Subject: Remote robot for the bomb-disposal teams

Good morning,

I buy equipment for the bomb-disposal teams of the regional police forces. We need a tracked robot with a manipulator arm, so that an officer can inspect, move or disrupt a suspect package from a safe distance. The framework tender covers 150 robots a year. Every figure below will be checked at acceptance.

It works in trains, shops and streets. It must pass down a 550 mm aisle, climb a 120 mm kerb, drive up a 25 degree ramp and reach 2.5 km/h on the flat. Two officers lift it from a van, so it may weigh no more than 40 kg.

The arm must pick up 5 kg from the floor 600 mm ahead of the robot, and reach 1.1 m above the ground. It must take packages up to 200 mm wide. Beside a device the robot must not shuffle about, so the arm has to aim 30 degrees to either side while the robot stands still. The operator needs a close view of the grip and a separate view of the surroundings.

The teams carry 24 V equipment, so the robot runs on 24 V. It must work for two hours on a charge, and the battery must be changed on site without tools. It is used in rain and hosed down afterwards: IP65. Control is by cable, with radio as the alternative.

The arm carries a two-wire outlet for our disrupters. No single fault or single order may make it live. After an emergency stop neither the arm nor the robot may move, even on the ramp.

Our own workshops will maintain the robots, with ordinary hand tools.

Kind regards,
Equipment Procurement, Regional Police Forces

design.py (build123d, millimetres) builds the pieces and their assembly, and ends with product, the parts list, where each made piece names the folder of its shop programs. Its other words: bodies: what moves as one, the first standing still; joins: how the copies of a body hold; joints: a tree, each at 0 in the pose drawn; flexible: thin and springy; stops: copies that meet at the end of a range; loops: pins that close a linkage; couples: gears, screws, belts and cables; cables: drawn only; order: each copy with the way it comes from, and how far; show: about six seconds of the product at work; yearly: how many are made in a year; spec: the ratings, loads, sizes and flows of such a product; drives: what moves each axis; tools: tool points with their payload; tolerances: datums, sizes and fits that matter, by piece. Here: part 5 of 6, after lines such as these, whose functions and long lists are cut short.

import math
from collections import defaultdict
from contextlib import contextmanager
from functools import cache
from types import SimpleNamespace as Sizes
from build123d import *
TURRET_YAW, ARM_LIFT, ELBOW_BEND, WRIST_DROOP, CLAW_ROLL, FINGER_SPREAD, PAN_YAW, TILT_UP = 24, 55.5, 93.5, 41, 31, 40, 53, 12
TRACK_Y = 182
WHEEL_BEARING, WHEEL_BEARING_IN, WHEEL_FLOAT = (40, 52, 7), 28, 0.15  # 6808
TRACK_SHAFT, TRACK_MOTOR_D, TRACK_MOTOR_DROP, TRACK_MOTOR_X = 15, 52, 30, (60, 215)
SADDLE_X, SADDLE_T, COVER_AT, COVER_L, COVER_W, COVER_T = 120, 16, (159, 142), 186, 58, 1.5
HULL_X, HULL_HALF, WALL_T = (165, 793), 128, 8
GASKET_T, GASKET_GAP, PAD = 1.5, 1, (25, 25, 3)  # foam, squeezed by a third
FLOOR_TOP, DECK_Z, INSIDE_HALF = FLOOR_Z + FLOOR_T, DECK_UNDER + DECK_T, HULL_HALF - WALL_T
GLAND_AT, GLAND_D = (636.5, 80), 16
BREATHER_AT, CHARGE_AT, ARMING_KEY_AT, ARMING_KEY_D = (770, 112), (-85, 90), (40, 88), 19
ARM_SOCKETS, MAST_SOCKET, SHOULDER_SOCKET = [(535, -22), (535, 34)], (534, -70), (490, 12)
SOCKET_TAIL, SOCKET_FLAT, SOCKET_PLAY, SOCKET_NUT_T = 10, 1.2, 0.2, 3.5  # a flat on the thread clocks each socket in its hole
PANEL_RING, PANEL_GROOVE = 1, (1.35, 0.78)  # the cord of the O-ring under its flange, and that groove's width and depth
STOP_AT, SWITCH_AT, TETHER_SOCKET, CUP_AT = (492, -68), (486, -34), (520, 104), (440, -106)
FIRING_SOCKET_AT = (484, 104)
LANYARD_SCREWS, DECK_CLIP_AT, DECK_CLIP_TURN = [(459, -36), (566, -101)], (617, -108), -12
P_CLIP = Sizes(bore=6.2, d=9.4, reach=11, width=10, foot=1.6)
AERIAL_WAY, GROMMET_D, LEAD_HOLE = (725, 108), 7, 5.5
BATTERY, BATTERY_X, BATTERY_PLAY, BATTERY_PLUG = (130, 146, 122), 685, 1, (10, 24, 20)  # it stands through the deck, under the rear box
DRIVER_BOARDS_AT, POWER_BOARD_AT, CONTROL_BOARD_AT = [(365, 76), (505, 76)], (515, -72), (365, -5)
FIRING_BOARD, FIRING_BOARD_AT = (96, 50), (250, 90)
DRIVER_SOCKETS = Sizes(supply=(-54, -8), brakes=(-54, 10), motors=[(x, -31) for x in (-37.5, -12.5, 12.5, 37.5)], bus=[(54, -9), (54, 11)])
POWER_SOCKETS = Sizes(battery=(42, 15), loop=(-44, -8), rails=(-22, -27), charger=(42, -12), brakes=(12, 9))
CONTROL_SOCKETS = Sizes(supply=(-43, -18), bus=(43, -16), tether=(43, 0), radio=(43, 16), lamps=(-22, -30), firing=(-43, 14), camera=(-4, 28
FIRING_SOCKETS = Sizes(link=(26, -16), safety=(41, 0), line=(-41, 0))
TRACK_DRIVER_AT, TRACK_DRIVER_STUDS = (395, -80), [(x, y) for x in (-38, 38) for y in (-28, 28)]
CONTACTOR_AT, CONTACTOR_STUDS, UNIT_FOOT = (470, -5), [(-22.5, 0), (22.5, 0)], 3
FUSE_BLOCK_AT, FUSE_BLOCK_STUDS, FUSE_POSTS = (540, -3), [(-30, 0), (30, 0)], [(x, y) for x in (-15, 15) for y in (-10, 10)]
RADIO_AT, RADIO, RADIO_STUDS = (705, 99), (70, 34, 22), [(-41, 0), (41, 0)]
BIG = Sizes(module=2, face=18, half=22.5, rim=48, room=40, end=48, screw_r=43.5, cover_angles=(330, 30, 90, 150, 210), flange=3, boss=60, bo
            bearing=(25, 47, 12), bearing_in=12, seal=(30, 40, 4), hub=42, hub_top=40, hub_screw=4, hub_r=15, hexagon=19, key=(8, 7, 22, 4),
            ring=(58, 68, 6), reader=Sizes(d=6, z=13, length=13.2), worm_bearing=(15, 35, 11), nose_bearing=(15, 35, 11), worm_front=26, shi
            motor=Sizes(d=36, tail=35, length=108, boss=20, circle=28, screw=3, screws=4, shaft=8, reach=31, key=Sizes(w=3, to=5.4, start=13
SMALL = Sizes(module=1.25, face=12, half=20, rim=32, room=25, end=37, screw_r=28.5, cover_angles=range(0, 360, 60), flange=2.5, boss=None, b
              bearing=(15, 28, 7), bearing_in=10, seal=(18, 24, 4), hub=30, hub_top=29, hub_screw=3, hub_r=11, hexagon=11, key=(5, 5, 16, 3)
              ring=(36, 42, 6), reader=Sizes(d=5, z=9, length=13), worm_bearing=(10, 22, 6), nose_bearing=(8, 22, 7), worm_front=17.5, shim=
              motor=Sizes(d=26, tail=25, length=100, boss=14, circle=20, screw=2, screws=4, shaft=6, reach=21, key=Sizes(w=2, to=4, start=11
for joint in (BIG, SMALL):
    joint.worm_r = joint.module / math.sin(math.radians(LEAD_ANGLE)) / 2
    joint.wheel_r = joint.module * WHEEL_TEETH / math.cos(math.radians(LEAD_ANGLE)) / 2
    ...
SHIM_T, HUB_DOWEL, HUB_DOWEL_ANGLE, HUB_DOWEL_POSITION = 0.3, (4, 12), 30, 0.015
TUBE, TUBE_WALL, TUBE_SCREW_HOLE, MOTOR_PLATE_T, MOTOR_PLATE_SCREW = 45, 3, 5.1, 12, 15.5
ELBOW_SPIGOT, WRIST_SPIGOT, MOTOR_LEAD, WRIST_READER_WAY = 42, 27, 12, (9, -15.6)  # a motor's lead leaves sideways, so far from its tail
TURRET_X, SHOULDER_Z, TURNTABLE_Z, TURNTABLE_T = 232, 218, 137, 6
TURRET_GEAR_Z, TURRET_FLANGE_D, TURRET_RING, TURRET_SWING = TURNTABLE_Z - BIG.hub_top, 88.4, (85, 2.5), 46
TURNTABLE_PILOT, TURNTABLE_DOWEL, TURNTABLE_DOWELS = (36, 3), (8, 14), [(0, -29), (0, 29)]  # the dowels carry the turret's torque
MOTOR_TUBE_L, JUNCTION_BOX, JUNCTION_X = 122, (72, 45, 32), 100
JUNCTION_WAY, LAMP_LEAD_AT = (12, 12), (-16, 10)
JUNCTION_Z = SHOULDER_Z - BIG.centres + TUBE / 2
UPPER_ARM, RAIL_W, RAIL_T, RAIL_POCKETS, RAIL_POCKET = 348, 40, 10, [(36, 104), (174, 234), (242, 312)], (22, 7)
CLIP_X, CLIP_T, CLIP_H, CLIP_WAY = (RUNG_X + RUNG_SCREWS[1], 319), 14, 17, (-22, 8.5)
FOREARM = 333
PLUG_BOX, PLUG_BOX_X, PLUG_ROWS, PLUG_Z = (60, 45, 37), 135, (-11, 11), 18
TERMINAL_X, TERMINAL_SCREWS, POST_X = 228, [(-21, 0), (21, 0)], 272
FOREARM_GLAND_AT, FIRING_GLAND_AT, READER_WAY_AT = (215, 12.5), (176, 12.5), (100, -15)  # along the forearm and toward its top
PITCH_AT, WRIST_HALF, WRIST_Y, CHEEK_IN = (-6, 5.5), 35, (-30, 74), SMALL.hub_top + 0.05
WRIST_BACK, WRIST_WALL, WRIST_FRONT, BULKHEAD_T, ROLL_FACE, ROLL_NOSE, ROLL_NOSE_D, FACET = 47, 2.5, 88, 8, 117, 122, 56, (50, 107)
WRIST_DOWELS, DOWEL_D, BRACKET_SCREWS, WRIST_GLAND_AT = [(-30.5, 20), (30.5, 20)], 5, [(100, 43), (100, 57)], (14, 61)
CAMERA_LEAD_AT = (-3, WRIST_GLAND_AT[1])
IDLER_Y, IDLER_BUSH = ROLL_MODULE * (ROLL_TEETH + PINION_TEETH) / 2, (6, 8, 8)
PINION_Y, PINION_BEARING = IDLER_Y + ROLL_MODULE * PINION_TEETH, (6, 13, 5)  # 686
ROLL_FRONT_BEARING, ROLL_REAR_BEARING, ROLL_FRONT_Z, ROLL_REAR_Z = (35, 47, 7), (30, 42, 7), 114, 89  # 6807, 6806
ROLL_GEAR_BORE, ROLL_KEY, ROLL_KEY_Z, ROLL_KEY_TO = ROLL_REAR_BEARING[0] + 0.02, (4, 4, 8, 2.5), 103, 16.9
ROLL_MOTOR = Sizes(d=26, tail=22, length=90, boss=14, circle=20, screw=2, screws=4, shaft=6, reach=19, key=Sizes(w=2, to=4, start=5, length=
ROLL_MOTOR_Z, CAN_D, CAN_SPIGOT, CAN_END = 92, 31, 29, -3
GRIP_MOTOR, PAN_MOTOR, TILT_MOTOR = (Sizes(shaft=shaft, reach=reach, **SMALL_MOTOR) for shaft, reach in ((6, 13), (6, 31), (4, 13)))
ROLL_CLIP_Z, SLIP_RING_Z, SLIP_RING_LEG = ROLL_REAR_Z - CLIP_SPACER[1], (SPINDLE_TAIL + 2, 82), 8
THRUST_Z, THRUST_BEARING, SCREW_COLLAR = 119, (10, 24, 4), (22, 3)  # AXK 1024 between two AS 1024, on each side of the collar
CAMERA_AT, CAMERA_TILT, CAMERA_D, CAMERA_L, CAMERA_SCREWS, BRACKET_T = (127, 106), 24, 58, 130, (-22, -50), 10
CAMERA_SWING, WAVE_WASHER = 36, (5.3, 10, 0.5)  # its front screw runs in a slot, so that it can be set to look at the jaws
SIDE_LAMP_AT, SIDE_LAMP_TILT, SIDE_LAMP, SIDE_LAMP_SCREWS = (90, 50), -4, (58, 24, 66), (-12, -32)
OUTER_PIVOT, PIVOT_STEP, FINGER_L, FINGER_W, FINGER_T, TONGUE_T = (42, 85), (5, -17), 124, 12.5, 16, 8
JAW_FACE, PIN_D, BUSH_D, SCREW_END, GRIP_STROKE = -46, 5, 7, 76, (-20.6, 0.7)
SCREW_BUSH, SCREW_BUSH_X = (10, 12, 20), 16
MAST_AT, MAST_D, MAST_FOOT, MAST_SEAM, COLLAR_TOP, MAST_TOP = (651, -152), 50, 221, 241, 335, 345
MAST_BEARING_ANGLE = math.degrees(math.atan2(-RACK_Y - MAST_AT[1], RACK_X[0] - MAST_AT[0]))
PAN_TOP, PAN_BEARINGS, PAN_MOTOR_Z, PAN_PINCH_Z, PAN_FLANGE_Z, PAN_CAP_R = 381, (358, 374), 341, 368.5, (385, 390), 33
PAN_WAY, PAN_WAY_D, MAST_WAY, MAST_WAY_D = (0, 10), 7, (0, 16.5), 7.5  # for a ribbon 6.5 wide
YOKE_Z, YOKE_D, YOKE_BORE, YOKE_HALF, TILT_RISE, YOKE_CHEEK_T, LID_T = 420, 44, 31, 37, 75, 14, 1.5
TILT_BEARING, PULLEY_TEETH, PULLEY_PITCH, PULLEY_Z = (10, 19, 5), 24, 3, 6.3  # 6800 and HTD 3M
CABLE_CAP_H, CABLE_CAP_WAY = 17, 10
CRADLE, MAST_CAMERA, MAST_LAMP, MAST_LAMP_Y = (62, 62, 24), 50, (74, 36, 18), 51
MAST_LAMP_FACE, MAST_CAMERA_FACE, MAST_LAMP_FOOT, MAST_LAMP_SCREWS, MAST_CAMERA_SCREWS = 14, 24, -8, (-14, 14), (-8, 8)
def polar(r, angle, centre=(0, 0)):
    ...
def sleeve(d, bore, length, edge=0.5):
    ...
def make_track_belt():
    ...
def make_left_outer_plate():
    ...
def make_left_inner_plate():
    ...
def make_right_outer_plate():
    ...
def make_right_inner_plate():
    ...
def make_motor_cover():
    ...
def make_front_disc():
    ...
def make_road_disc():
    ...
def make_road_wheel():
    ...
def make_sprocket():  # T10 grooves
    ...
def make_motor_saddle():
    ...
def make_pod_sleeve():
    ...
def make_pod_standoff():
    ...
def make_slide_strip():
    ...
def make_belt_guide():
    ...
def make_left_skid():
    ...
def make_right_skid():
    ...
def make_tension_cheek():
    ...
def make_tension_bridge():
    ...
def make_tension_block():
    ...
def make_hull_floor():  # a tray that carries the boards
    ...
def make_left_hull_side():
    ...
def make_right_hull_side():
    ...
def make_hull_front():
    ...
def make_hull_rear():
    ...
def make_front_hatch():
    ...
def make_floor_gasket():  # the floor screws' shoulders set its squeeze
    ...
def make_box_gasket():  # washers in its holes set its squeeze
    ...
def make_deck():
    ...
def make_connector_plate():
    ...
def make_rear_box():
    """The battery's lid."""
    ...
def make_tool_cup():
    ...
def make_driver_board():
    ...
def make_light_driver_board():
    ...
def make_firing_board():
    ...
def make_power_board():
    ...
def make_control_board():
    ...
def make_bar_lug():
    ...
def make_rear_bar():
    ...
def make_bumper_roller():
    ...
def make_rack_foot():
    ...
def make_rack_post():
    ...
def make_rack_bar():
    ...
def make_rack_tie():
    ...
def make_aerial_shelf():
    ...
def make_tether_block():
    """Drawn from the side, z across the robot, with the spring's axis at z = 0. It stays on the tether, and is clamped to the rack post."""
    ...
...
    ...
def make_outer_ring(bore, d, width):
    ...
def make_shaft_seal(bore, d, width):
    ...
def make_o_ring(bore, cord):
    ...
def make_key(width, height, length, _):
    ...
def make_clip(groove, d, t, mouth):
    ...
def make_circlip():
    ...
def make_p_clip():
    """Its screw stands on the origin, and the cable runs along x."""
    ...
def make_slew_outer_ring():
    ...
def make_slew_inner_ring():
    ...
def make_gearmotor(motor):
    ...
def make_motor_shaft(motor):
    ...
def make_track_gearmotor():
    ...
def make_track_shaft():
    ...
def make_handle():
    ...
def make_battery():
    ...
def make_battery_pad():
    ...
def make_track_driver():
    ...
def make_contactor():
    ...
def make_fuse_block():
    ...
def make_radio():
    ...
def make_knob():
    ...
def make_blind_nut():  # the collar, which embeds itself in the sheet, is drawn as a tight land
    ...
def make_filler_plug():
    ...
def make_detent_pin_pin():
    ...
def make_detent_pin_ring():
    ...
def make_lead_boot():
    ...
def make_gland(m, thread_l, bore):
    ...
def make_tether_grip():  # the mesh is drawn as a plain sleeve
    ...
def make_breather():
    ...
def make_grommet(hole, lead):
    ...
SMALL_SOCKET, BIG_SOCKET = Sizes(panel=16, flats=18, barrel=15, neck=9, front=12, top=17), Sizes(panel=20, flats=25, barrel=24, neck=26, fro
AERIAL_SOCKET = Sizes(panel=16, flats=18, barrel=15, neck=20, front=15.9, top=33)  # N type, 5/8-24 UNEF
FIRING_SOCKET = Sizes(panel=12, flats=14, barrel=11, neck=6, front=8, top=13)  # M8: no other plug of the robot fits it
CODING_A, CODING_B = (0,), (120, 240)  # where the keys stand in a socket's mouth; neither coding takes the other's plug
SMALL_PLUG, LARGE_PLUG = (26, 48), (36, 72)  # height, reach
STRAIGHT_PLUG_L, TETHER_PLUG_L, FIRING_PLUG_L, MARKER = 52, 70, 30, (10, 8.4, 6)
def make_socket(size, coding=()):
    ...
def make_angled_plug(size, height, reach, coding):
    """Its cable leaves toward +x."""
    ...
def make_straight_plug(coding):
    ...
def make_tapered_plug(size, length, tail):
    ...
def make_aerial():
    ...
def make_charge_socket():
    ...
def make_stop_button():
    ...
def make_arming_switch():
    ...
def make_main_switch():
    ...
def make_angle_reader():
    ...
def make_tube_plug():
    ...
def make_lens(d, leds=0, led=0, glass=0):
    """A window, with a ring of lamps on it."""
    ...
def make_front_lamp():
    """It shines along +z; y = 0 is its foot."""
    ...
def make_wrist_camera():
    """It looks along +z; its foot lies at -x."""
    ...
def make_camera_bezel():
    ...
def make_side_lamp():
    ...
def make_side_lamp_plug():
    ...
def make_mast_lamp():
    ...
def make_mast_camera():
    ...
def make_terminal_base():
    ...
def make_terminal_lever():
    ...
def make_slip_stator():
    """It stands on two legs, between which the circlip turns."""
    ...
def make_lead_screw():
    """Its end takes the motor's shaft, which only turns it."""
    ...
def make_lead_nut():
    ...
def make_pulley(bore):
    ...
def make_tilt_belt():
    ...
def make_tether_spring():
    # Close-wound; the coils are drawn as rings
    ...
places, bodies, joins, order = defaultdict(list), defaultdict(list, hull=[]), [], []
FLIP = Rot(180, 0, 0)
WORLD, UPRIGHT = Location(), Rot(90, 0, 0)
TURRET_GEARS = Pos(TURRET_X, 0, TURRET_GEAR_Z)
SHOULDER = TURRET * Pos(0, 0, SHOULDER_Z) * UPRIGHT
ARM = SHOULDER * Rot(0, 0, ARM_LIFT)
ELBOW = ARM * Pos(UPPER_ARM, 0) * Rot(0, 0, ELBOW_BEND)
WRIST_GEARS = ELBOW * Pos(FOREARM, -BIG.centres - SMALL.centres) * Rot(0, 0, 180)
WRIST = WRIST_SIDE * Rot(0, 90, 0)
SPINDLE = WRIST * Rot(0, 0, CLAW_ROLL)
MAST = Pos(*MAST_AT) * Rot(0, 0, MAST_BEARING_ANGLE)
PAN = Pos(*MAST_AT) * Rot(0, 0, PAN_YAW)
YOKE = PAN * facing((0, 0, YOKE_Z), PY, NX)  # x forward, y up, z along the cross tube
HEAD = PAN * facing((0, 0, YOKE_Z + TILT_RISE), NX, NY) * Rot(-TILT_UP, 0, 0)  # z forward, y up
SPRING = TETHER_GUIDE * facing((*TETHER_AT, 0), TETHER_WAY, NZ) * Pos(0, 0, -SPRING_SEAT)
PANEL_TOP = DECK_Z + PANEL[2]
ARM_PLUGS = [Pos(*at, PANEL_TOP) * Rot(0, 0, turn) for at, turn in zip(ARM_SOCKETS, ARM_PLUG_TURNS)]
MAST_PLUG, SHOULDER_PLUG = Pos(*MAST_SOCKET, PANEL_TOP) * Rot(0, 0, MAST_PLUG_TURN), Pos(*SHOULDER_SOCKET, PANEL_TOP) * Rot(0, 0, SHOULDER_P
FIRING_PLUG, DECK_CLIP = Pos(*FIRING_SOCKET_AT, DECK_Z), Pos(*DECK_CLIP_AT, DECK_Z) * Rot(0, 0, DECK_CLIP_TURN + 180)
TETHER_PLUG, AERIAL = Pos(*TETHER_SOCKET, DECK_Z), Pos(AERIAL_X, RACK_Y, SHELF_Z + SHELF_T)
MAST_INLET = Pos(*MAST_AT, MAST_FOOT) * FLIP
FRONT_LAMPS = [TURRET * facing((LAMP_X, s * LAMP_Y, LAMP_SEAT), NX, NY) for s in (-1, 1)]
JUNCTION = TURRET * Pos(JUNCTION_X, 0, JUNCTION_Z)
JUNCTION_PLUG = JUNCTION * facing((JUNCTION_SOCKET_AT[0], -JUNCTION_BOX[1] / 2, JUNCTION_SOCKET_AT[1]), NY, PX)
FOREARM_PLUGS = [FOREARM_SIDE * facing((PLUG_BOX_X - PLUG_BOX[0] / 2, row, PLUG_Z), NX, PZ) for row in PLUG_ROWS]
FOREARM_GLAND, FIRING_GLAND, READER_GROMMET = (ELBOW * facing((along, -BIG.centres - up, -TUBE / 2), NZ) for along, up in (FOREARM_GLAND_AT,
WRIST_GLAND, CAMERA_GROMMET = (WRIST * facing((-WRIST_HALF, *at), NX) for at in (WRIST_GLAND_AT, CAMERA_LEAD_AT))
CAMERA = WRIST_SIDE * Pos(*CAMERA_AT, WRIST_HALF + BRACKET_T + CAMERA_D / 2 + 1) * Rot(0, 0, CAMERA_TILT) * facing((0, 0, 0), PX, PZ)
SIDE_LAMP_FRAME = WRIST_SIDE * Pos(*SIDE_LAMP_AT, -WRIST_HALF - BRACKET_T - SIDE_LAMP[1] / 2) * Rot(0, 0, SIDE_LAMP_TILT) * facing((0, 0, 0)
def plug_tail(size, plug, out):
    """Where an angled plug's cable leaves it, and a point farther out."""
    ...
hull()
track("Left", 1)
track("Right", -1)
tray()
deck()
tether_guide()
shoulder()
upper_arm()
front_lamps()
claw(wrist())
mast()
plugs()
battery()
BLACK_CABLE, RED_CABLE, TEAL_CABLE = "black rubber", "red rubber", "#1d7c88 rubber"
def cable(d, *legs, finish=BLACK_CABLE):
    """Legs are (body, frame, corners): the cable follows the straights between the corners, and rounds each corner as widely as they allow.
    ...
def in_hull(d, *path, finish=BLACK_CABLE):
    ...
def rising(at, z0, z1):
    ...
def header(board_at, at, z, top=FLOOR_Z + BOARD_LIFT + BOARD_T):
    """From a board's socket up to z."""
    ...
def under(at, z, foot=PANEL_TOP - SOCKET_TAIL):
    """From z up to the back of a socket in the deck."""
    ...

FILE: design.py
# Rails: the battery gives 24 V and 60 A (100 A peak). Behind the 100 A contactor this is the drive rail, with a 60 A fuse for the tracks and one of 30 A for the arm; it feeds only bridges.
#   The power board, on a 5 A fuse of its own and behind the main switch, makes 12 V, 3 A (cameras, radio, control and firing boards, lamps) and 5 V, 3 A (the track driver's logic).
#   The same switched 24 V feed each driver board's own 5 V (logic, encoders, angle readers), so that no position is lost in a stop.
# Stop: the run rail (24 V, 1.3 A) comes from the battery's side through the main switch, the stop button and a relay that holds itself. It feeds the contactor's coil, every brake,
#   the track driver's safe-torque-off input and the wake pin of every bridge, and the control board reads it. No motor can keep it up, and after a stop
#   it comes back only when the main switch is pushed on to its sprung start position.
# Track motors (12 A, 24 A peak), their brakes (1.1 A fuse) and encoders: the track driver, by the 9 mm cables (2 x 2.5 + 6 x 0.25 mm2) through the hull's glands.
# Each bridge of the two driver boards chops at its motor's peak current, set by a resistor, and shuts off on a short. Each brake feed has a 0.35 A fuse, the sensors' 5 V one of 0.5 A.
# Turret (4.5 A, 6 A peak), its brake, encoder and reader: driver board, channel 1, direct.
# Shoulder (4.5 A, 6 A peak), its brake, encoder and reader: channel 2, by the shoulder cable (17 poles, coded B) and the junction box.
# Elbow (4.5 A peak) and wrist (2 A peak), their brakes, encoders and readers: channels 3 and 4, by the first arm cable (19 poles, coded A).
#   On the board and in the plugs each lead of the three large motors has two poles.
# Roll (1 A), its brake and encoder, and grip (1.5 A) and its encoder: light driver board, channels 1 and 2, by the second arm cable (17 poles, coded B); the grip's six leads cross the slip ring.
#   The roll is endless and needs no datum. The grip takes its datum from the shut jaws at 0.3 A; the processor sets its limit, and reads its current to 0.4 mA a count.
# Pan and tilt (0.3 A each) and their encoders: light driver board, channels 3 and 4, by the mast cable (19 poles, coded A) and a coiled ribbon of 12 ways, 6.5 wide.
# Cameras: the 12 V rail, each through a 0.5 A fuse, by the second arm cable and the mast cable. Their video goes on pairs of its own to the radio, and on through it to the tether.
#   The mast camera's zoom and focus: an RS-485 port of the control board, by a pair of the mast cable and the ribbon.
# Lamps: a fused switch on the control board, by the shoulder, second arm and mast cables.
# Firing terminals on the forearm: the firing board, by a screened pair that shares no cable or plug with anything else. Until it fires, the pair lies shorted and cut off on both poles.
#   The board is dead without the arming key in the rear wall and the stop button's second contact. Its own processor listens to tether and radio for the operator's code
#   and charges the capacitor; only the control board can then close the fire relay.
# The control board takes orders from the tether or the radio, and passes them to the drivers by CAN. The charge socket goes to the power board.
def hull_cables():
    first, second = DRIVER_BOARDS_AT
    power = lambda name, z: header(POWER_BOARD_AT, getattr(POWER_SOCKETS, name), z)
    control = lambda name, z: header(CONTROL_BOARD_AT, getattr(CONTROL_SOCKETS, name), z)
    firing = lambda name, z: header(FIRING_BOARD_AT, getattr(FIRING_SOCKETS, name), z)
    stud = lambda s, z: rising((CONTACTOR_AT[0] + 13 * s, CONTACTOR_AT[1]), FLOOR_TOP + 46, z)
    fuse = lambda k, z: rising((FUSE_BLOCK_AT[0] + FUSE_POSTS[k][0], FUSE_BLOCK_AT[1] + FUSE_POSTS[k][1]), FLOOR_TOP + 26, z)
    terminal = lambda y, z: rising((TRACK_DRIVER_AT[0] + 38, TRACK_DRIVER_AT[1] + y), FLOOR_TOP + 20, z)
    radio = lambda x, z: rising((RADIO_AT[0] + x, RADIO_AT[1] - 11), FLOOR_TOP + RADIO[2], z)
    pole = lambda y, z: rising((BATTERY_X - (BATTERY[0] + BATTERY_PLUG[0]) / 2, y), FLOOR_TOP + BATTERY[2] - 10 - BATTERY_PLUG[2], z)

    def to_panel(d, start, at, foot=PANEL_TOP - SOCKET_TAIL):
        """By a service loop, on which the connector plate lifts out."""
        (_, y, z), side = start[-1], 1 if start[-1][1] > 0 else -1
        in_hull(d, *start, (598, side * max(abs(y), 45), z), (598, at[1] - side * 35, z), *under(at, min(z, foot - 4 * d), foot))

    in_hull(6, *pole(6, 114), *stud(1, 114)[::-1], finish=RED_CABLE)
    in_hull(6, *pole(-6, 108), (520, -50, 100), *terminal(10, 100)[::-1])
    for k in (0, 1):
        in_hull(5, *stud(-1, 111), *fuse(k, 111)[::-1], finish=RED_CABLE)
    in_hull(5, *fuse(2, 94), (500, -45, 94), *terminal(16, 94)[::-1], finish=RED_CABLE)
    for at in DRIVER_BOARDS_AT:
        in_hull(4, *fuse(3, 98), (520, 60, 98), *header(at, DRIVER_SOCKETS.supply, 98)[::-1], finish=RED_CABLE)
        in_hull(4, *terminal(10, 118), (432, 20, 118), *header(at, DRIVER_SOCKETS.supply, 118)[::-1])
    in_hull(3, *stud(1, 106), *power("battery", 106)[::-1], finish=RED_CABLE)
    in_hull(3, *terminal(10, 88), *power("battery", 88)[::-1])
    to_panel(3, power("loop", 96), STOP_AT, PANEL_TOP - 28)
    to_panel(3, power("loop", 102), SWITCH_AT, PANEL_TOP - 22)
    in_hull(3, *power("loop", 100), *rising((CONTACTOR_AT[0], CONTACTOR_AT[1] - 10), 100, FLOOR_TOP + 38))
    in_hull(3, (HULL_X[1] - 9, *CHARGE_AT), (720, *CHARGE_AT), (660, CHARGE_AT[0], 100), *power("charger", 100)[::-1])
    for s in (-1, 1):
        x, z = GLAND_AT
        across = [(500, s * 93, 88), (433, s * 60, 104)] if s > 0 else [(520, s * 100, 104)]
        in_hull(9, (TRACK_MOTOR_X[1], s * TRACK_Y, COVER_AT[1]), (270, s * TRACK_Y, COVER_AT[1]), (380, s * TRACK_Y, 90), (x - 60, s * TRACK_Y, z),
                (x, s * TRACK_Y, z), (x, s * (HULL_HALF + 8), z), (x, s * 93, z), (x - 56, s * 93, z), *across, *terminal(-9 + 6 * s, 104)[::-1])
    lead_x = TURRET_X + BIG.end + MOTOR_PLATE_T + BIG.motor.length - MOTOR_LEAD
    in_hull(5, (lead_x, BIG.motor.tail / 2 - BIG.centres, TURRET_GEAR_Z), (lead_x, 10, TURRET_GEAR_Z), *header(first, DRIVER_SOCKETS.motors[0], TURRET_GEAR_Z)[::-1])
    cable(2.5, ("hull", TURRET_GEARS * reader_frame(BIG, "turret"), [(0, 0, 19), (0, 0, 45)]), ("hull", WORLD, [(270, 90, 100), *header(first, DRIVER_SOCKETS.motors[0], 100)[::-1]]))
    sockets = [SHOULDER_SOCKET, ARM_SOCKETS[0], ARM_SOCKETS[0], ARM_SOCKETS[1], ARM_SOCKETS[1], MAST_SOCKET, MAST_SOCKET]
    for (at, channel), socket_at in zip([(at, channel) for at in DRIVER_BOARDS_AT for channel in DRIVER_SOCKETS.motors][1:], sockets):
        to_panel(4, header(at, channel, 104), socket_at)
    for socket_at in (ARM_SOCKETS[1], MAST_SOCKET):
        to_panel(3, power("rails", 106), socket_at)
        to_panel(2.5, radio(-25, 108) + [(640, RADIO_AT[1] - 11, 108)], socket_at)
    out_of_corner = [(340, 22, 108), (440, 24, 108)]
    for socket_at in (SHOULDER_SOCKET, ARM_SOCKETS[1], MAST_SOCKET):
        to_panel(3, control("lamps", 74) + [(340, -10, 84)] + out_of_corner, socket_at)
    to_panel(2.5, control("camera", 108) + out_of_corner[1:], MAST_SOCKET)
    in_hull(3, *control("firing", 100), (310, 60, 100), *firing("link", 100)[::-1])
    to_panel(3, firing("safety", 108) + out_of_corner[1:], STOP_AT, PANEL_TOP - 28)
    in_hull(3, *firing("safety", 122), (600, 84, 122), (768, 84, 110), (756, 60, 98), (752.5, *ARMING_KEY_AT), (HULL_X[1] - 30, *ARMING_KEY_AT))
    in_hull(5, *firing("line", 108), (330, 110, 108), *under(FIRING_SOCKET_AT, 108, DECK_Z - SOCKET_TAIL))
    in_hull(3, *power("brakes", 92), *terminal(-4, 92)[::-1])
    in_hull(3, *power("brakes", 102), (440, 18, 102), (370, 18, 102), *control("stop", 102)[::-1])
    for at in DRIVER_BOARDS_AT:
        in_hull(3, *power("brakes", 114), (500, 60, 114), *header(at, DRIVER_SOCKETS.brakes, 114)[::-1])
    in_hull(3, *power("rails", 84), *terminal(4, 84)[::-1])
    in_hull(3, *power("rails", 80), (440, -34, 80), (420, -16, 76), (345, -16, 76), *control("supply", 76)[::-1])
    in_hull(3, *terminal(0, 104), *header(first, DRIVER_SOCKETS.bus[0], 104)[::-1])
    in_hull(3, *header(first, DRIVER_SOCKETS.bus[1], 90), *header(second, DRIVER_SOCKETS.bus[1], 90)[::-1])
    in_hull(3, *control("bus", 100), (430, 40, 100), *header(second, DRIVER_SOCKETS.bus[0], 100)[::-1])
    in_hull(3, *control("tether", 112), (440, 70, 112), *under(TETHER_SOCKET, 112, DECK_Z - SOCKET_TAIL))
    in_hull(3, *control("radio", 116), (460, 82, 116), (640, RADIO_AT[1] - 11, 116), *radio(0, 116)[::-1])
    in_hull(2.5, *radio(-12, 112), (620, RADIO_AT[1] - 11, 112), *under(TETHER_SOCKET, 112, DECK_Z - SOCKET_TAIL))
    cable(4, ("hull", AERIAL, [(0, 0, -SOCKET_TAIL), (0, 0, -30)]),
          ("hull", WORLD, [(755, 122, 302), (812, 126, 240), (814, 128, 186), (765, 132, 170), (*AERIAL_WAY, 170), (*AERIAL_WAY, DECK_Z), (*AERIAL_WAY, FLOOR_TOP + RADIO[2])]))


def outside_cables():
    tip = lambda length, out, size=SMALL_SOCKET: [(0, 0, size.neck + length + run) for run in (0, out)]
    through_clip = lambda x, y, z, run: [(x + s * run, y, z + P_CLIP.d / 2 + 0.1) for s in (-1, 1)]
    rail, (across, lift) = BIG.hub_top + RAIL_T, CLIP_WAY
    deck_loops = [[(424, 10, 188), (420, 70, 182), (474, 84, 158), (478, 34, 148), (420, 6, 148)], [(424, 74, 188), (430, 120, 176), (472, 92, 156), (470, 50, 158), (424, 20, 160)]]
    round_hub = [[(110, -54, 58), (30, -52, 58), (-52, -50, 56), (-88, 10, 55), (-80, 82, 55)], [(130, -66, 44), (60, -64, 44), (-36, -64, 42), (-36, -14, 62), (74, -28, 62)]]
    for k, (plug, end) in enumerate(zip(ARM_PLUGS, FOREARM_PLUGS[::-1])):
        y, z = across + 4.5 - 9 * k, rail + lift
        up_the_rail = [(66, 66, z), (112, y, z)] if k == 0 else [(112, y, z)]
        cable(8, ("hull", plug, plug_tail(BIG_SOCKET, LARGE_PLUG, 10) + plug_tail(BIG_SOCKET, LARGE_PLUG, 24)[1:]), ("hull", WORLD, deck_loops[k]), ("turret", SHOULDER, round_hub[k]),
              ("upper arm", ARM, up_the_rail + [(180, y, z), (290, y, z), (350, y, z), (352 + 8 * k, -70 - 8 * k, z + 22 - 14 * k)]), ("forearm", end, tip(STRAIGHT_PLUG_L, 124 + 4 * k)[::-1]))
    cable(6, ("hull", SHOULDER_PLUG, plug_tail(SMALL_SOCKET, SMALL_PLUG, 30)), ("hull", WORLD, [(404, -30, 160), (440, -66, 170), (470, -20, 214)]),
          ("turret", JUNCTION_PLUG, plug_tail(SMALL_SOCKET, SMALL_PLUG, 36)[::-1]))
    cable(5, ("hull", FIRING_PLUG, tip(FIRING_PLUG_L, 18, FIRING_SOCKET)), ("hull", WORLD, [(446, 128, 176), (400, 128, 150)]), ("turret", SHOULDER, [(110, -56, -62), (10, -50, -58), (-16, -4, -58)]),
          ("upper arm", ARM, [(50, -P_CLIP.reach, -rail - 6)]), ("upper arm", ARM * FLIP, [spot for x in CLIP_X for spot in through_clip(x, P_CLIP.reach, rail, 20)]),
          ("upper arm", ARM, [(372, -26, -rail - 4), (392, 6, -rail + 6)]), ("forearm", ELBOW, [(60, -66, -32), (130, -62, -48)]), ("forearm", FIRING_GLAND, [(0, 0, 36), (0, 0, 12), (0, 0, 0)]))
    cable(6, ("hull", MAST_PLUG, plug_tail(SMALL_SOCKET, SMALL_PLUG, 10)), ("hull", DECK_CLIP, through_clip(0, P_CLIP.reach, 0, 20)[::-1]), ("hull", WORLD, [(660, -134, 144), (705, -136, 150), (750, -138, 150)]),
          ("hull", MAST_INLET, plug_tail(SMALL_SOCKET, SMALL_PLUG, 50)[::-1]))
    for lanyard, screw in zip(([(*SWITCH_AT, PANEL_TOP + 30), (478, -34, 182), (462, -35, 172)], [(520, -24, 150), (512, -52, 160), (530, -98, 148), (562, -104, 146)]), LANYARD_SCREWS):
        in_hull(1, *lanyard, (*screw, DECK_Z + 1.5), finish="stainless steel")
    cable(6, ("hull", TETHER_PLUG, tip(TETHER_PLUG_L, 26)),
          ("hull", WORLD, [(600, 96, 245), (715, 80, 243), (785, 74, 210), (805, 66, 148), (808, -20, 148), (792, -46, 190), (764, -46, 196)]),
          ("hull", SPRING, [(0, 0, -44), (0, 0, -4), (0, 0, 100), (0, 0, 148)]),
          ("hull", WORLD, [(985, -98, 255), (1027, -120, 214), (1068, -145, 158), (1095, -185, 90), (1110, -245, 40), (1108, -315, 3), (1115, -390, 3)]), finish=TEAL_CABLE)

def arm_cables():
    side, corner, height = BIG.motor.tail / 2 * math.sqrt(0.5), 16, SHOULDER_Z - JUNCTION_Z
    inside = (JUNCTION_WAY[0] - 6, JUNCTION_WAY[1], 6)  # where the leads are joined
    lead_x = BIG.end + MOTOR_PLATE_T + BIG.motor.length - MOTOR_LEAD
    cable(3, ("turret", JUNCTION_PLUG, [(0, 0, -SOCKET_TAIL), (0, 0, -SOCKET_TAIL - 12)]), ("turret", JUNCTION, [inside]))
    cable(4, ("turret", JUNCTION, [inside, (JUNCTION_WAY[0] + 4, corner - 1, corner - TUBE / 2), (lead_x - JUNCTION_X - 14, corner, corner - TUBE / 2), (lead_x - JUNCTION_X, side, side - TUBE / 2)]))
    cable(3, ("turret", SHOULDER * reader_frame(BIG, "shoulder"), [(0, 0, 19)]), ("turret", JUNCTION, [(-12, -BIG.reader.z, height), (inside[0], 0, height - 8), inside]))
    for s, lamp in zip((-1, 1), FRONT_LAMPS):
        through_wall = [(LAMP_LEAD_AT[0], s * y, LAMP_LEAD_AT[1]) for y in (80, 50, 30, 2)]
        cable(3, ("turret", lamp, [(0, 10, -20), (0, 10, -50)]), ("turret", JUNCTION, through_wall + [inside]))
    tube, gap_x = ELBOW * Pos(0, -BIG.centres), lead_x + MOTOR_LEAD + 8
    wrist_x, wrist_side = FOREARM - SMALL.end - MOTOR_PLATE_T - SMALL.motor.length + MOTOR_LEAD, SMALL.motor.tail / 2 * math.sqrt(0.5)

    def into_tube(s, y, z):
        """From a socket of the plug box down into a corner of the tube."""
        x, top = PLUG_BOX_X - PLUG_BOX[0] / 2 + SOCKET_TAIL, TUBE / 2 + PLUG_Z
        return [(x, s * PLUG_ROWS[1], top), (x + 13, s * y, top), (x + 33, s * y, z)]

    cable(3, ("forearm", tube, into_tube(1, 12.5, 18) + [(lead_x, side, side)]))
    cable(3, ("forearm", tube, into_tube(1, 15.5, 14) + [(gap_x, 15.5, 14), (wrist_x, wrist_side, wrist_side)]))
    across, up = WRIST_READER_WAY
    cable(2, ("forearm", tube, into_tube(1, 13, 17) + [(gap_x + 30, 13, 16), (gap_x + 62, up + 4, across + 4), (FOREARM - SMALL.end - WRIST_SPIGOT - 6, up, across), (FOREARM - SMALL.end, up, across)]),
          ("forearm", WRIST_GEARS * reader_frame(SMALL, "wrist"), [(0, 0, SMALL.reader.length)]))
    cable(3, ("forearm", ELBOW * reader_frame(BIG, "elbow"), [(0, 0, 19), (0, 0, 31)]), ("forearm", ELBOW, [(-60, -28, -26), (-20, -44, -31), (50, -36, -31), (78, -33, -40)]),
          ("forearm", READER_GROMMET, [(0, 0, 16), (0, 0, 0), (0, 0, -9)]), ("forearm", tube, [(READER_WAY_AT[0] + 22, 16, -14), (gap_x, 16, -14), (gap_x, 16, 14)] + into_tube(1, 16, 14)[::-1]))
    cable(3, ("forearm", FIRING_GLAND, [(0, 0, 0), (0, 0, -14)]), ("forearm", tube, [(FIRING_GLAND_AT[0], 0, 16), (TERMINAL_X - 24, 0, 14.5), (TERMINAL_X, 0, 14.5), (TERMINAL_X, 0, TUBE / 2 + 2)]))
    y, z = WRIST_GLAND_AT
    cable(6, ("forearm", tube, into_tube(-1, 15, 15) + [(gap_x, -15.5, 15), (FOREARM_GLAND_AT[0] - 4, -16, 12), (FOREARM_GLAND_AT[0], -14, -10)]), ("forearm", FOREARM_GLAND, [(0, 0, 0), (0, 0, 50)]),
          ("forearm", ELBOW, [(290, -BIG.centres, -105)]), ("wrist", WRIST_GLAND, [(0, 0, 60), (0, 0, 10), (0, 0, -WALL_T)]))
    mouth, under_tail = (WALL_T - WRIST_HALF, y, z), PINION_Y - ROLL_MOTOR.tail / 2 - 1.2
    cable(2, ("wrist", WRIST, [mouth, (-14, y + 4, z), (0, 34, WRIST_BACK + 6), (0, under_tail, WRIST_BACK + 5), (0, under_tail, WRIST_BACK - 6), (0, under_tail + 0.2, ROLL_MOTOR_Z - ROLL_MOTOR.length + MOTOR_LEAD)]))
    cable(2, ("wrist", WRIST, [mouth, (-17, y, z), (-18, -4, z), (-18, -4, SLIP_RING_Z[0])]))
    cable(1.2, ("claw", SPINDLE, [(14.5, 0, SLIP_RING_Z[0]), (15.5, 0, z), (GRIP_MOTOR.tail / 2, 0, z)]))
    cable(3, ("wrist camera", CAMERA, [(0, 0, -CAMERA_L), (0, 0, -CAMERA_L - 36)]), ("wrist", WRIST, [(-75, -24, -10), (-64, *CAMERA_LEAD_AT)]),
          ("wrist", CAMERA_GROMMET, [(0, 0, 8), (0, 0, -16)]), ("wrist", WRIST, [mouth]))
    plug_x = -SIDE_LAMP[0] / 2 - 4.5
    cable(3, ("wrist", SIDE_LAMP_FRAME, [(0, 0, -SIDE_LAMP[2]), (0, 0, -SIDE_LAMP[2] - 26), (plug_x, 0, -SIDE_LAMP[2] - 26), (plug_x, 0, -SIDE_LAMP[2] - 4)]))
    cable(3, ("wrist", SIDE_LAMP_FRAME, [(plug_x, 0, 20 - SIDE_LAMP[2])]), ("wrist", WRIST, [(WRIST_HALF + 22, y, z), (14, y, z), (0, y + 3, z), mouth]))


def mast_cables():
    inlet, gap = MAST_FOOT + SOCKET_TAIL, MAST_TOP + 3.5
    cable(3, ("hull", MAST, [(0, 0, inlet), (0, 0, inlet + 30), (0, 0, PAN_MOTOR_Z - PAN_MOTOR.length)]))
    start = 90 + MAST_BEARING_ANGLE - PAN_YAW
    coil = [(*polar(21 - 0.5 * k, start + (k + 1) * (810 - start) / 19), gap) for k in range(18)]  # a ribbon, coiled like a clock spring
    cable(0.8, ("hull", MAST, [(0, 0, inlet), (0, 0, inlet + 24), (*MAST_WAY, inlet + 55), (*MAST_WAY, gap - 12), (*MAST_WAY, gap)]), ("hull", PAN, coil[:9]),
          ("pan", PAN, coil[9:] + [(*PAN_WAY, gap), (*PAN_WAY, gap + 10), (*PAN_WAY, YOKE_Z - 24)]), ("pan", YOKE, [(0, -14, 15), (0, 0, 16), (0, 0, TILT_MOTOR.length - YOKE_HALF)]))
    cap = YOKE_HALF + YOKE_CHEEK_T + LID_T + CABLE_CAP_WAY
    cable(3, ("pan", YOKE, [(0, 0, TILT_MOTOR.length - YOKE_HALF), (0, 0, 40), (0, 0, cap), (0, 26, cap), (0, 60, cap + 4), (-6, 100, cap + 2), (-45, 100, 45)]),
          ("tilt", HEAD, [(0, 0, -75), (0, 0, -36)]))
    cable(2, ("tilt", HEAD, [(0, 15, -36), (0, 15, -50), (0, MAST_LAMP_Y, -50), (0, MAST_LAMP_Y, MAST_LAMP_FACE - MAST_LAMP[2])]))


hull_cables()
outside_cables()
arm_cables()
mast_cables()


def copies(piece, shape):
    return [place * shape for place in places[piece]]


if __name__ == "__main__":
    assembly = Compound(children=[
        *copies("Left hull side", make_left_hull_side()),  # Left hull side
        *copies("Cable gland", make_gland(12, WALL_T, 7)),  # Cable gland
        *copies("Track gland", make_gland(GLAND_D, WALL_T, 10)),  # Track gland
        *copies("Charge socket", make_charge_socket()),  # Charge socket
        *copies("Arming switch", make_arming_switch()),  # Arming switch
        *copies("Panel nut M19", make_nut(22, ARMING_KEY_D, SOCKET_NUT_T)),  # Panel nut M19
        *copies("Panel O-ring M19", make_o_ring(ARMING_KEY_D + PANEL_RING, PANEL_RING)),  # Panel O-ring M19
        *copies("Hull front", make_hull_front()),  # Hull front
        *copies("Hull rear", make_hull_rear()),  # Hull rear
        *copies("Bar lug", make_bar_lug()),  # Bar lug
        *copies("Rear bar", make_rear_bar()),  # Rear bar
        *copies("Bumper roller", make_bumper_roller()),  # Bumper roller
        *copies("Washer M6", make_washer(6.4, 12, 1.6)),  # Washer M6
        *copies("Right hull side", make_right_hull_side()),  # Right hull side
        *copies("Breather", make_breather()),  # Breather
        *copies("Turret housing", make_turret_housing()),  # Turret housing
        *copies("Bearing 7202 outer ring", make_outer_ring(*BIG.worm_bearing)),  # Bearing 7202 outer ring
        *copies("Bearing 7202 inner ring", make_inner_ring(*BIG.worm_bearing)),  # Bearing 7202 inner ring
        *copies("Motor plate", make_motor_plate()),  # Motor plate
        *copies("Turret motor plate", make_turret_motor_plate()),  # Turret motor plate
        *copies("Arm gearmotor", make_gearmotor(BIG.motor)),  # Arm gearmotor
        *copies("Arm gearmotor shaft", make_motor_shaft(BIG.motor)),  # Arm gearmotor shaft
        *copies("Worm shim", make_washer(BIG.shim, BIG.worm_bearing[1], SHIM_T)),  # Worm shim
        *copies("Worm", make_worm()),  # Worm
        *copies("Gear cover", make_gear_cover()),  # Gear cover
        *copies("Bearing 6005 outer ring", make_outer_ring(*BIG.bearing)),  # Bearing 6005 outer ring
        *copies("Bearing 6005 inner ring", make_inner_ring(*BIG.bearing)),  # Bearing 6005 inner ring
        *copies("Hub seal", make_shaft_seal(*BIG.seal)),  # Hub seal
        *copies("Joint shaft", make_joint_shaft()),  # Joint shaft
        *copies("Wheel key", make_key(*BIG.key)),  # Wheel key
        *copies("Worm wheel", make_worm_wheel()),  # Worm wheel
        *copies("Angle ring", make_washer(BIG.ring[0] + 0.05, *BIG.ring[1:])),  # Angle ring
        *copies("Angle reader", make_angle_reader()),  # Angle reader
        *copies("Joint hub", make_joint_hub()),  # Joint hub
        *copies("Turret flange", make_turret_flange()),  # Turret flange
        *copies("Turret O-ring", make_o_ring(*TURRET_RING)),  # Turret O-ring
        *copies("Turret collar", make_turret_collar()),  # Turret collar
        *copies("Slewing bearing outer ring", make_slew_outer_ring()),  # Slewing bearing outer ring
        *copies("Slewing bearing inner ring", make_slew_inner_ring()),  # Slewing bearing inner ring
        *copies("Slew clamp", make_slew_clamp()),  # Slew clamp
        *copies("Turret stop", make_turret_stop()),  # Turret stop
        *copies("Shaft washer", make_washer(6.6, 26, 2)),  # Shaft washer
        *copies("Dowel 8x14", sleeve(TURNTABLE_DOWEL[0], 0, TURNTABLE_DOWEL[1], 0.6)),  # Dowel 8x14
        *copies("Front hatch", make_front_hatch()),  # Front hatch
        *copies("Left inner plate", make_left_inner_plate()),  # Left inner plate
        *copies("Bearing 6808 outer ring", make_outer_ring(*WHEEL_BEARING)),  # Bearing 6808 outer ring
        *copies("Bearing 6808 inner ring", make_inner_ring(*WHEEL_BEARING)),  # Bearing 6808 inner ring
        *copies("Slide strip", make_slide_strip()),  # Slide strip
        *copies("Track gearmotor", make_track_gearmotor()),  # Track gearmotor
        *copies("Track gearmotor shaft", make_track_shaft()),  # Track gearmotor shaft
        *copies("Motor saddle", make_motor_saddle()),  # Motor saddle
        *copies("Sprocket", make_sprocket()),  # Sprocket
        *copies("Road wheel", make_road_wheel()),  # Road wheel
        *copies("Tension block", make_tension_block()),  # Tension block
        *copies("Lock nut M8", make_nut(13, 8, 6.8, 2.4)),  # Lock nut M8
        *copies("Pod sleeve", make_pod_sleeve()),  # Pod sleeve
        *copies("Left outer plate", make_left_outer_plate()),  # Left outer plate
        *copies("Carry handle", make_handle()),  # Carry handle
        *copies("Tension bridge", make_tension_bridge()),  # Tension bridge
        *copies("Tension cheek", make_tension_cheek()),  # Tension cheek
        *copies("Track belt", make_track_belt()),  # Track belt
        *copies("Motor cover", make_motor_cover()),  # Motor cover
        *copies("Belt guide", make_belt_guide()),  # Belt guide
        *copies("Front disc", make_front_disc()),  # Front disc
        *copies("Road disc", make_road_disc()),  # Road disc
        *copies("Left skid", make_left_skid()),  # Left skid
        *copies("Pod standoff", make_pod_standoff()),  # Pod standoff
        *copies("Washer M8", make_washer(8.4, 16, 1.6)),  # Washer M8
        *copies("Right inner plate", make_right_inner_plate()),  # Right inner plate
        *copies("Right outer plate", make_right_outer_plate()),  # Right outer plate
        *copies("Right skid", make_right_skid()),  # Right skid
        *copies("Deck", make_deck()),  # Deck
        *copies("Blind clinch nut M5", make_blind_nut()),  # Blind clinch nut M5
        *copies("Control board", make_control_board()),  # Control board
        *copies("Box gasket", make_box_gasket()),  # Box gasket
        *copies("Washer M5", make_washer(5.3, 10, GASKET_GAP)),  # Washer M5
        *copies("Wave washer M5", make_washer(*WAVE_WASHER)),  # Wave washer M5
        *copies("Rear box", make_rear_box()),  # Rear box
        *copies("Knob M5x20", make_knob()),  # Knob M5x20
        *copies("Grommet", make_grommet(GROMMET_D, 4)),  # Grommet
        *copies("Connector plate", make_connector_plate()),  # Connector plate
        *copies("Large socket", make_socket(BIG_SOCKET, CODING_A)),  # Large socket
        *copies("Large socket B", make_socket(BIG_SOCKET, CODING_B)),  # Large socket B
        *copies("Panel nut M20", make_nut(24, BIG_SOCKET.panel, SOCKET_NUT_T)),  # Panel nut M20
        *copies("Small socket", make_socket(SMALL_SOCKET, CODING_A)),  # Small socket
        *copies("Small socket B", make_socket(SMALL_SOCKET, CODING_B)),  # Small socket B
        *copies("Panel nut M16", make_nut(19, SMALL_SOCKET.panel, SOCKET_NUT_T)),  # Panel nut M16
        *copies("Panel O-ring M16", make_o_ring(SMALL_SOCKET.panel + PANEL_RING, PANEL_RING)),  # Panel O-ring M16
        *copies("Panel O-ring M20", make_o_ring(BIG_SOCKET.panel + PANEL_RING, PANEL_RING)),  # Panel O-ring M20
        *copies("Firing socket", make_socket(FIRING_SOCKET, CODING_A)),  # Firing socket
        *copies("P-clip", make_p_clip()),  # P-clip
        *copies("Stop button", make_stop_button()),  # Stop button
        *copies("Main switch", make_main_switch()),  # Main switch
        *copies("Tool cup", make_tool_cup()),  # Tool cup
        *copies("Rack tie", make_rack_tie()),  # Rack tie
        *copies("Rack bar", make_rack_bar()),  # Rack bar
        *copies("Rack post", make_rack_post()),  # Rack post
        *copies("Aerial shelf", make_aerial_shelf()),  # Aerial shelf
        *copies("Aerial socket", make_socket(AERIAL_SOCKET)),  # Aerial socket
        *copies("Aerial", make_aerial()),  # Aerial
        *copies("Mast collar", make_mast_collar()),  # Mast collar
        *copies("Tether block", make_tether_block()),  # Tether block
        *copies("Tether grip", make_tether_grip()),  # Tether grip
        *copies("Tether spring", make_tether_spring()),  # Tether spring
        *copies("Tether cap", make_tether_cap()),  # Tether cap
        *copies("Tether clamp", make_tether_clamp()),  # Tether clamp
        *copies("Rack foot", make_rack_foot()),  # Rack foot
        *copies("Detent pin", make_detent_pin_pin()),  # Detent pin
        *copies("Detent pin ring", make_detent_pin_ring()),  # Detent pin ring
        *copies("Hull floor", make_hull_floor()),  # Hull floor
        *copies("Board standoff", make_blind_standoff()),  # Board standoff
        *copies("Clinch stud M4x12", sleeve(4, 0, 12, 0.1)),  # Clinch stud M4x12
        *copies("Clinch stud M6x12", sleeve(6, 0, 12, 0.1)),  # Clinch stud M6x12
        *copies("Driver board", make_driver_board()),  # Driver board
        *copies("Light driver board", make_light_driver_board()),  # Light driver board
        *copies("Firing board", make_firing_board()),  # Firing board
        *copies("Power board", make_power_board()),  # Power board
        *copies("Track driver", make_track_driver()),  # Track driver
        *copies("Contactor", make_contactor()),  # Contactor
        *copies("Fuse block", make_fuse_block()),  # Fuse block
        *copies("Radio", make_radio()),  # Radio
        *copies("Lock nut M4", make_nut(7, 4, 3.2, 1.8)),  # Lock nut M4
        *copies("Battery", make_battery()),  # Battery
        *copies("Battery pad", make_battery_pad()),  # Battery pad
        *copies("Turret post", make_turret_post()),  # Turret post
        *copies("Floor gasket", make_floor_gasket()),  # Floor gasket
        *copies("Floor screw", make_floor_screw()),  # Floor screw
        *copies("Sealing washer", make_washer(6.7, 11, 1)),  # Sealing washer
        *copies("Shoulder housing", make_shoulder_housing()),  # Shoulder housing
        *copies("Filler plug", make_filler_plug()),  # Filler plug
        *copies("Motor tube", make_motor_tube()),  # Motor tube
        *copies("Tube plug", make_tube_plug()),  # Tube plug
        *copies("Junction box", make_junction_box()),  # Junction box
        *copies("Lead grommet", make_grommet(LEAD_HOLE, 3)),  # Lead grommet
        *copies("Turntable", make_turntable()),  # Turntable
        *copies("Dowel 4x12", sleeve(HUB_DOWEL[0], 0, HUB_DOWEL[1], 0.4)),  # Dowel 4x12
        *copies("Arm rail", make_arm_rail()),  # Arm rail
        *copies("Rung", make_rung()),  # Rung
        *copies("Elbow housing", make_elbow_housing()),  # Elbow housing
        *copies("Elbow motor plate", make_elbow_motor_plate()),  # Elbow motor plate
        *copies("Elbow gearmotor", make_gearmotor(BIG.motor)),  # Elbow gearmotor
        *copies("Elbow gearmotor shaft", make_motor_shaft(BIG.motor)),  # Elbow gearmotor shaft
        *copies("Forearm", make_forearm()),  # Forearm
        *copies("Wrist housing", make_wrist_housing()),  # Wrist housing
        *copies("Bearing 7900 outer ring", make_outer_ring(*SMALL.worm_bearing)),  # Bearing 7900 outer ring
        *copies("Bearing 7900 inner ring", make_inner_ring(*SMALL.worm_bearing)),  # Bearing 7900 inner ring
        *copies("Bearing 708 outer ring", make_outer_ring(*SMALL.nose_bearing)),  # Bearing 708 outer ring
        *copies("Bearing 708 inner ring", make_inner_ring(*SMALL.nose_bearing)),  # Bearing 708 inner ring
        *copies("Wrist motor plate", make_wrist_motor_plate()),  # Wrist motor plate
        *copies("Wrist gearmotor", make_gearmotor(SMALL.motor)),  # Wrist gearmotor
        *copies("Wrist gearmotor shaft", make_motor_shaft(SMALL.motor)),  # Wrist gearmotor shaft
        *copies("Wrist shim", make_washer(SMALL.shim, SMALL.worm_bearing[1], SHIM_T)),  # Wrist shim
        *copies("Wrist worm", make_wrist_worm()),  # Wrist worm
        *copies("Wrist cover", make_wrist_cover()),  # Wrist cover
        *copies("Bearing 6902 outer ring", make_outer_ring(*SMALL.bearing)),  # Bearing 6902 outer ring
        *copies("Bearing 6902 inner ring", make_inner_ring(*SMALL.bearing)),  # Bearing 6902 inner ring
        *copies("Wrist seal", make_shaft_seal(*SMALL.seal)),  # Wrist seal
        *copies("Wrist shaft", make_wrist_shaft()),  # Wrist shaft
        *copies("Wrist key", make_key(*SMALL.key)),  # Wrist key
        *copies("Wrist wheel", make_wrist_wheel()),  # Wrist wheel
        *copies("Wrist angle ring", make_washer(SMALL.ring[0] + 0.05, *SMALL.ring[1:])),  # Wrist angle ring
        *copies("Wrist angle reader", sleeve(SMALL.reader.d, 0, SMALL.reader.length)),  # Wrist angle reader
        *copies("Wrist hub", make_wrist_hub()),  # Wrist hub
        *copies("Plug box", make_plug_box()),  # Plug box
        *copies("Terminal base", make_terminal_base()),  # Terminal base
        *copies("Terminal lever", make_terminal_lever()),  # Terminal lever
        *copies("Accessory post", make_accessory_post()),  # Accessory post
        *copies("Short gland", make_gland(12, 3.5, 7)),  # Short gland
        *copies("Cable clip", make_cable_clip()),  # Cable clip
        *copies("Lamp bracket", make_lamp_bracket()),  # Lamp bracket
        *copies("Front lamp", make_front_lamp()),  # Front lamp
        *copies("Front lamp lens", make_lens(28, 9, 6, 8)),  # Front lamp lens
        *copies("Wrist box", make_wrist_box()),  # Wrist box
        *copies("Motor can", make_motor_can()),  # Motor can
        *copies("Wrist bulkhead", make_wrist_bulkhead()),  # Wrist bulkhead
        *copies("Bearing 6806 outer ring", make_outer_ring(*ROLL_REAR_BEARING)),  # Bearing 6806 outer ring
        *copies("Bearing 6806 inner ring", make_inner_ring(*ROLL_REAR_BEARING)),  # Bearing 6806 inner ring
        *copies("Roll gearmotor", make_gearmotor(ROLL_MOTOR)),  # Roll gearmotor
        *copies("Roll gearmotor shaft", make_motor_shaft(ROLL_MOTOR)),  # Roll gearmotor shaft
        *copies("Roll pinion", make_roll_pinion()),  # Roll pinion
        *copies("Bearing 686 outer ring", make_outer_ring(*PINION_BEARING)),  # Bearing 686 outer ring
        *copies("Bearing 686 inner ring", make_inner_ring(*PINION_BEARING)),  # Bearing 686 inner ring
        *copies("Dowel 6x24", sleeve(IDLER_BUSH[0], 0, 24, 0.6)),  # Dowel 6x24
        *copies("Roll idler", make_roll_idler()),  # Roll idler
        *copies("Bush 6x8x8", sleeve(IDLER_BUSH[1] + 0.04, IDLER_BUSH[0] + 0.04, IDLER_BUSH[2], 0.2)),  # Bush 6x8x8
        *copies("Roll gear", make_roll_gear()),  # Roll gear
        *copies("Dowel 5x14", sleeve(DOWEL_D, 0, 14, 0.3)),  # Dowel 5x14
        *copies("Roll housing", make_roll_housing()),  # Roll housing
        *copies("Bearing 6807 outer ring", make_outer_ring(*ROLL_FRONT_BEARING)),  # Bearing 6807 outer ring
        *copies("Bearing 6807 inner ring", make_inner_ring(*ROLL_FRONT_BEARING)),  # Bearing 6807 inner ring
        *copies("Roll spindle", make_roll_spindle()),  # Roll spindle
        *copies("Roll key", make_key(*ROLL_KEY)),  # Roll key
        *copies("Grip gearmotor", make_gearmotor(GRIP_MOTOR)),  # Grip gearmotor
        *copies("Grip gearmotor shaft", make_motor_shaft(GRIP_MOTOR)),  # Grip gearmotor shaft
        *copies("Circlip 30", make_circlip()),  # Circlip 30
        *copies("Circlip spacer", make_circlip_spacer()),  # Circlip spacer
        *copies("Slip ring rotor", sleeve(31, 26.1, SLIP_RING_Z[1] - SLIP_RING_Z[0], 0.3)),  # Slip ring rotor
        *copies("Slip ring stator", make_slip_stator()),  # Slip ring stator
        *copies("Camera bracket", make_camera_bracket()),  # Camera bracket
        *copies("Wrist camera", make_wrist_camera()),  # Wrist camera
        *copies("Wrist camera bezel", make_camera_bezel()),  # Wrist camera bezel
        *copies("Wrist camera lamps", make_lens(CAMERA_D - 14, 16, 6)),  # Wrist camera lamps
        *copies("Wrist camera lens", sleeve(28, 0, 4, 1)),  # Wrist camera lens
        *copies("Side lamp bracket", make_side_lamp_bracket()),  # Side lamp bracket
        *copies("Side lamp", make_side_lamp()),  # Side lamp
        *copies("Side lamp plug", make_side_lamp_plug()),  # Side lamp plug
        *copies("Side lamp lens", make_lens(16, glass=9)),  # Side lamp lens
        *copies("Lead screw", make_lead_screw()),  # Lead screw
        *copies("Thrust washer", make_washer(THRUST_BEARING[0] + 0.1, THRUST_BEARING[1], 1)),  # Thrust washer
        *copies("Thrust needles", make_washer(THRUST_BEARING[0] + 0.1, THRUST_BEARING[1], 2)),  # Thrust needles
        *copies("Claw frame", make_claw_frame()),  # Claw frame
        *copies("Screw bush", sleeve(SCREW_BUSH[1] + 0.05, SCREW_BUSH[0] + 0.05, SCREW_BUSH[2], 0.3)),  # Screw bush
        *copies("Crosshead", make_crosshead()),  # Crosshead
        *copies("Lead nut", make_lead_nut()),  # Lead nut
        *copies("Bush 5x7x8", sleeve(BUSH_D + 0.04, PIN_D + 0.02, TONGUE_T, 0.2)),  # Bush 5x7x8
        *copies("Screw cap", make_screw_cap()),  # Screw cap
        *copies("Inner finger", make_inner_finger()),  # Inner finger
        *copies("Bush 5x7x16", sleeve(BUSH_D + 0.04, PIN_D + 0.02, FINGER_T, 0.2)),  # Bush 5x7x16
        *copies("Outer finger", make_outer_finger()),  # Outer finger
        *copies("Jaw", make_jaw()),  # Jaw
        *copies("Tip pad", make_tip_pad()),  # Tip pad
        *copies("Heel pad", make_heel_pad()),  # Heel pad
        *copies("Claw link", make_claw_link()),  # Claw link

        *copies("Long pin", make_long_pin()),  # Long pin
        *copies("E-clip 4", make_clip(4, 9, 0.7, 3.3)),  # E-clip 4
        *copies("Short pin", make_short_pin()),  # Short pin
        *copies("Pan housing", make_pan_housing()),  # Pan housing
        *copies("Pan cap", make_pan_cap()),  # Pan cap
        *copies("Yoke tube", make_yoke_tube()),  # Yoke tube
        *copies("Yoke saddle", make_yoke_saddle()),  # Yoke saddle
        *copies("Pan spindle", make_pan_spindle()),  # Pan spindle
        *copies("Camera cradle", make_camera_cradle()),  # Camera cradle
        *copies("Trunnion", make_trunnion()),  # Trunnion
        *copies("Mast camera", make_mast_camera()),  # Mast camera
        *copies("Mast camera lens", make_lens(26, glass=16)),  # Mast camera lens
        *copies("Mast lamp", make_mast_lamp()),  # Mast lamp
        *copies("Mast lamp lens", make_lens(26, 8, 6, 9)),  # Mast lamp lens
        *copies("Yoke cheek", make_yoke_cheek()),  # Yoke cheek
        *copies("Bearing 6800 outer ring", make_outer_ring(*TILT_BEARING)),  # Bearing 6800 outer ring
        *copies("Bearing 6800 inner ring", make_inner_ring(*TILT_BEARING)),  # Bearing 6800 inner ring
        *copies("Tilt gearmotor", make_gearmotor(TILT_MOTOR)),  # Tilt gearmotor
        *copies("Tilt gearmotor shaft", make_motor_shaft(TILT_MOTOR)),  # Tilt gearmotor shaft
        *copies("Motor pulley", make_pulley(TILT_MOTOR.shaft)),  # Motor pulley
        *copies("Tilt pulley", make_pulley(TILT_BEARING[0])),  # Tilt pulley
        *copies("Tilt belt", make_tilt_belt()),  # Tilt belt
        *copies("Belt lid", make_belt_lid()),  # Belt lid
        *copies("Cable lid", make_cable_lid()),  # Cable lid
        *copies("Cable cap", make_cable_cap()),  # Cable cap
        *copies("Lead boot", make_lead_boot()),  # Lead boot
        *copies("Mast column", make_mast_column()),  # Mast column
        *copies("Pan gearmotor", make_gearmotor(PAN_MOTOR)),  # Pan gearmotor
        *copies("Pan gearmotor shaft", make_motor_shaft(PAN_MOTOR)),  # Pan gearmotor shaft
        *copies("Mast foot", make_mast_foot()),  # Mast foot
        *copies("Large angled plug", make_angled_plug(BIG_SOCKET, *LARGE_PLUG, CODING_A)),  # Large angled plug
        *copies("Large angled plug B", make_angled_plug(BIG_SOCKET, *LARGE_PLUG, CODING_B)),  # Large angled plug B
        *copies("Cable marker", sleeve(*MARKER, 0)),  # Cable marker
        *copies("Small angled plug", make_angled_plug(SMALL_SOCKET, *SMALL_PLUG, CODING_A)),  # Small angled plug
        *copies("Small angled plug B", make_angled_plug(SMALL_SOCKET, *SMALL_PLUG, CODING_B)),  # Small angled plug B
        *copies("Tether plug", make_tapered_plug(SMALL_SOCKET, TETHER_PLUG_L, 9)),  # Tether plug
        *copies("Firing plug", make_tapered_plug(FIRING_SOCKET, FIRING_PLUG_L, 7)),  # Firing plug
        *copies("Straight plug", make_straight_plug(CODING_A)),  # Straight plug
        *copies("Straight plug B", make_straight_plug(CODING_B)),  # Straight plug B
        *copies("Button screw M3x10", make_screw("Button screw", 3, 10)),  # Button screw M3x10
        *copies("Button screw M3x22", make_screw("Button screw", 3, 22)),  # Button screw M3x22
        *copies("Button screw M3x5", make_screw("Button screw", 3, 5)),  # Button screw M3x5
        *copies("Button screw M3x6", make_screw("Button screw", 3, 6)),  # Button screw M3x6
        *copies("Button screw M3x8", make_screw("Button screw", 3, 8)),  # Button screw M3x8
        *copies("Button screw M4x10", make_screw("Button screw", 4, 10)),  # Button screw M4x10
        *copies("Button screw M4x12", make_screw("Button screw", 4, 12)),  # Button screw M4x12
        *copies("Button screw M4x16", make_screw("Button screw", 4, 16)),  # Button screw M4x16
        *copies("Button screw M5x10", make_screw("Button screw", 5, 10)),  # Button screw M5x10
        *copies("Button screw M5x16", make_screw("Button screw", 5, 16)),  # Button screw M5x16
        *copies("Button screw M5x8", make_screw("Button screw", 5, 8)),  # Button screw M5x8
        *copies("Button screw M6x12", make_screw("Button screw", 6, 12)),  # Button screw M6x12
        *copies("Button screw M6x16", make_screw("Button screw", 6, 16)),  # Button screw M6x16
        *copies("Button screw M6x20", make_screw("Button screw", 6, 20)),  # Button screw M6x20
        *copies("Button screw M6x40", make_screw("Button screw", 6, 40)),  # Button screw M6x40
        *copies("Button screw M8x20", make_screw("Button screw", 8, 20)),  # Button screw M8x20
        *copies("Cap screw M2x10", make_screw("Cap screw", 2, 10)),  # Cap screw M2x10
        *copies("Cap screw M2x12", make_screw("Cap screw", 2, 12)),  # Cap screw M2x12
        *copies("Cap screw M3x10", make_screw("Cap screw", 3, 10)),  # Cap screw M3x10
        *copies("Cap screw M3x12", make_screw("Cap screw", 3, 12)),  # Cap screw M3x12
        *copies("Cap screw M3x20", make_screw("Cap screw", 3, 20)),  # Cap screw M3x20
        *copies("Cap screw M3x22", make_screw("Cap screw", 3, 22)),  # Cap screw M3x22
        *copies("Cap screw M3x40", make_screw("Cap screw", 3, 40)),  # Cap screw M3x40
        *copies("Cap screw M4x12", make_screw("Cap screw", 4, 12)),  # Cap screw M4x12
        *copies("Cap screw M4x16", make_screw("Cap screw", 4, 16)),  # Cap screw M4x16
        *copies("Cap screw M4x20", make_screw("Cap screw", 4, 20)),  # Cap screw M4x20
        *copies("Cap screw M4x25", make_screw("Cap screw", 4, 25)),  # Cap screw M4x25
        *copies("Cap screw M4x35", make_screw("Cap screw", 4, 35)),  # Cap screw M4x35
        *copies("Cap screw M4x50", make_screw("Cap screw", 4, 50)),  # Cap screw M4x50
        *copies("Cap screw M5x16", make_screw("Cap screw", 5, 16)),  # Cap screw M5x16
        *copies("Cap screw M5x20", make_screw("Cap screw", 5, 20)),  # Cap screw M5x20
        *copies("Cap screw M5x25", make_screw("Cap screw", 5, 25)),  # Cap screw M5x25
        *copies("Cap screw M5x35", make_screw("Cap screw", 5, 35)),  # Cap screw M5x35
        *copies("Cap screw M6x16", make_screw("Cap screw", 6, 16)),  # Cap screw M6x16
        *copies("Countersunk screw M2x10", make_screw("Countersunk screw", 2, 10)),  # Countersunk screw M2x10
        *copies("Countersunk screw M2x8", make_screw("Countersunk screw", 2, 8)),  # Countersunk screw M2x8
        *copies("Countersunk screw M3x10", make_screw("Countersunk screw", 3, 10)),  # Countersunk screw M3x10
        *copies("Countersunk screw M3x12", make_screw("Countersunk screw", 3, 12)),  # Countersunk screw M3x12
        *copies("Countersunk screw M3x16", make_screw("Countersunk screw", 3, 16)),  # Countersunk screw M3x16
        *copies("Countersunk screw M3x8", make_screw("Countersunk screw", 3, 8)),  # Countersunk screw M3x8
        *copies("Countersunk screw M4x12", make_screw("Countersunk screw", 4, 12)),  # Countersunk screw M4x12
        *copies("Countersunk screw M4x16", make_screw("Countersunk screw", 4, 16)),  # Countersunk screw M4x16
        *copies("Countersunk screw M4x20", make_screw("Countersunk screw", 4, 20)),  # Countersunk screw M4x20
        *copies("Countersunk screw M5x12", make_screw("Countersunk screw", 5, 12)),  # Countersunk screw M5x12
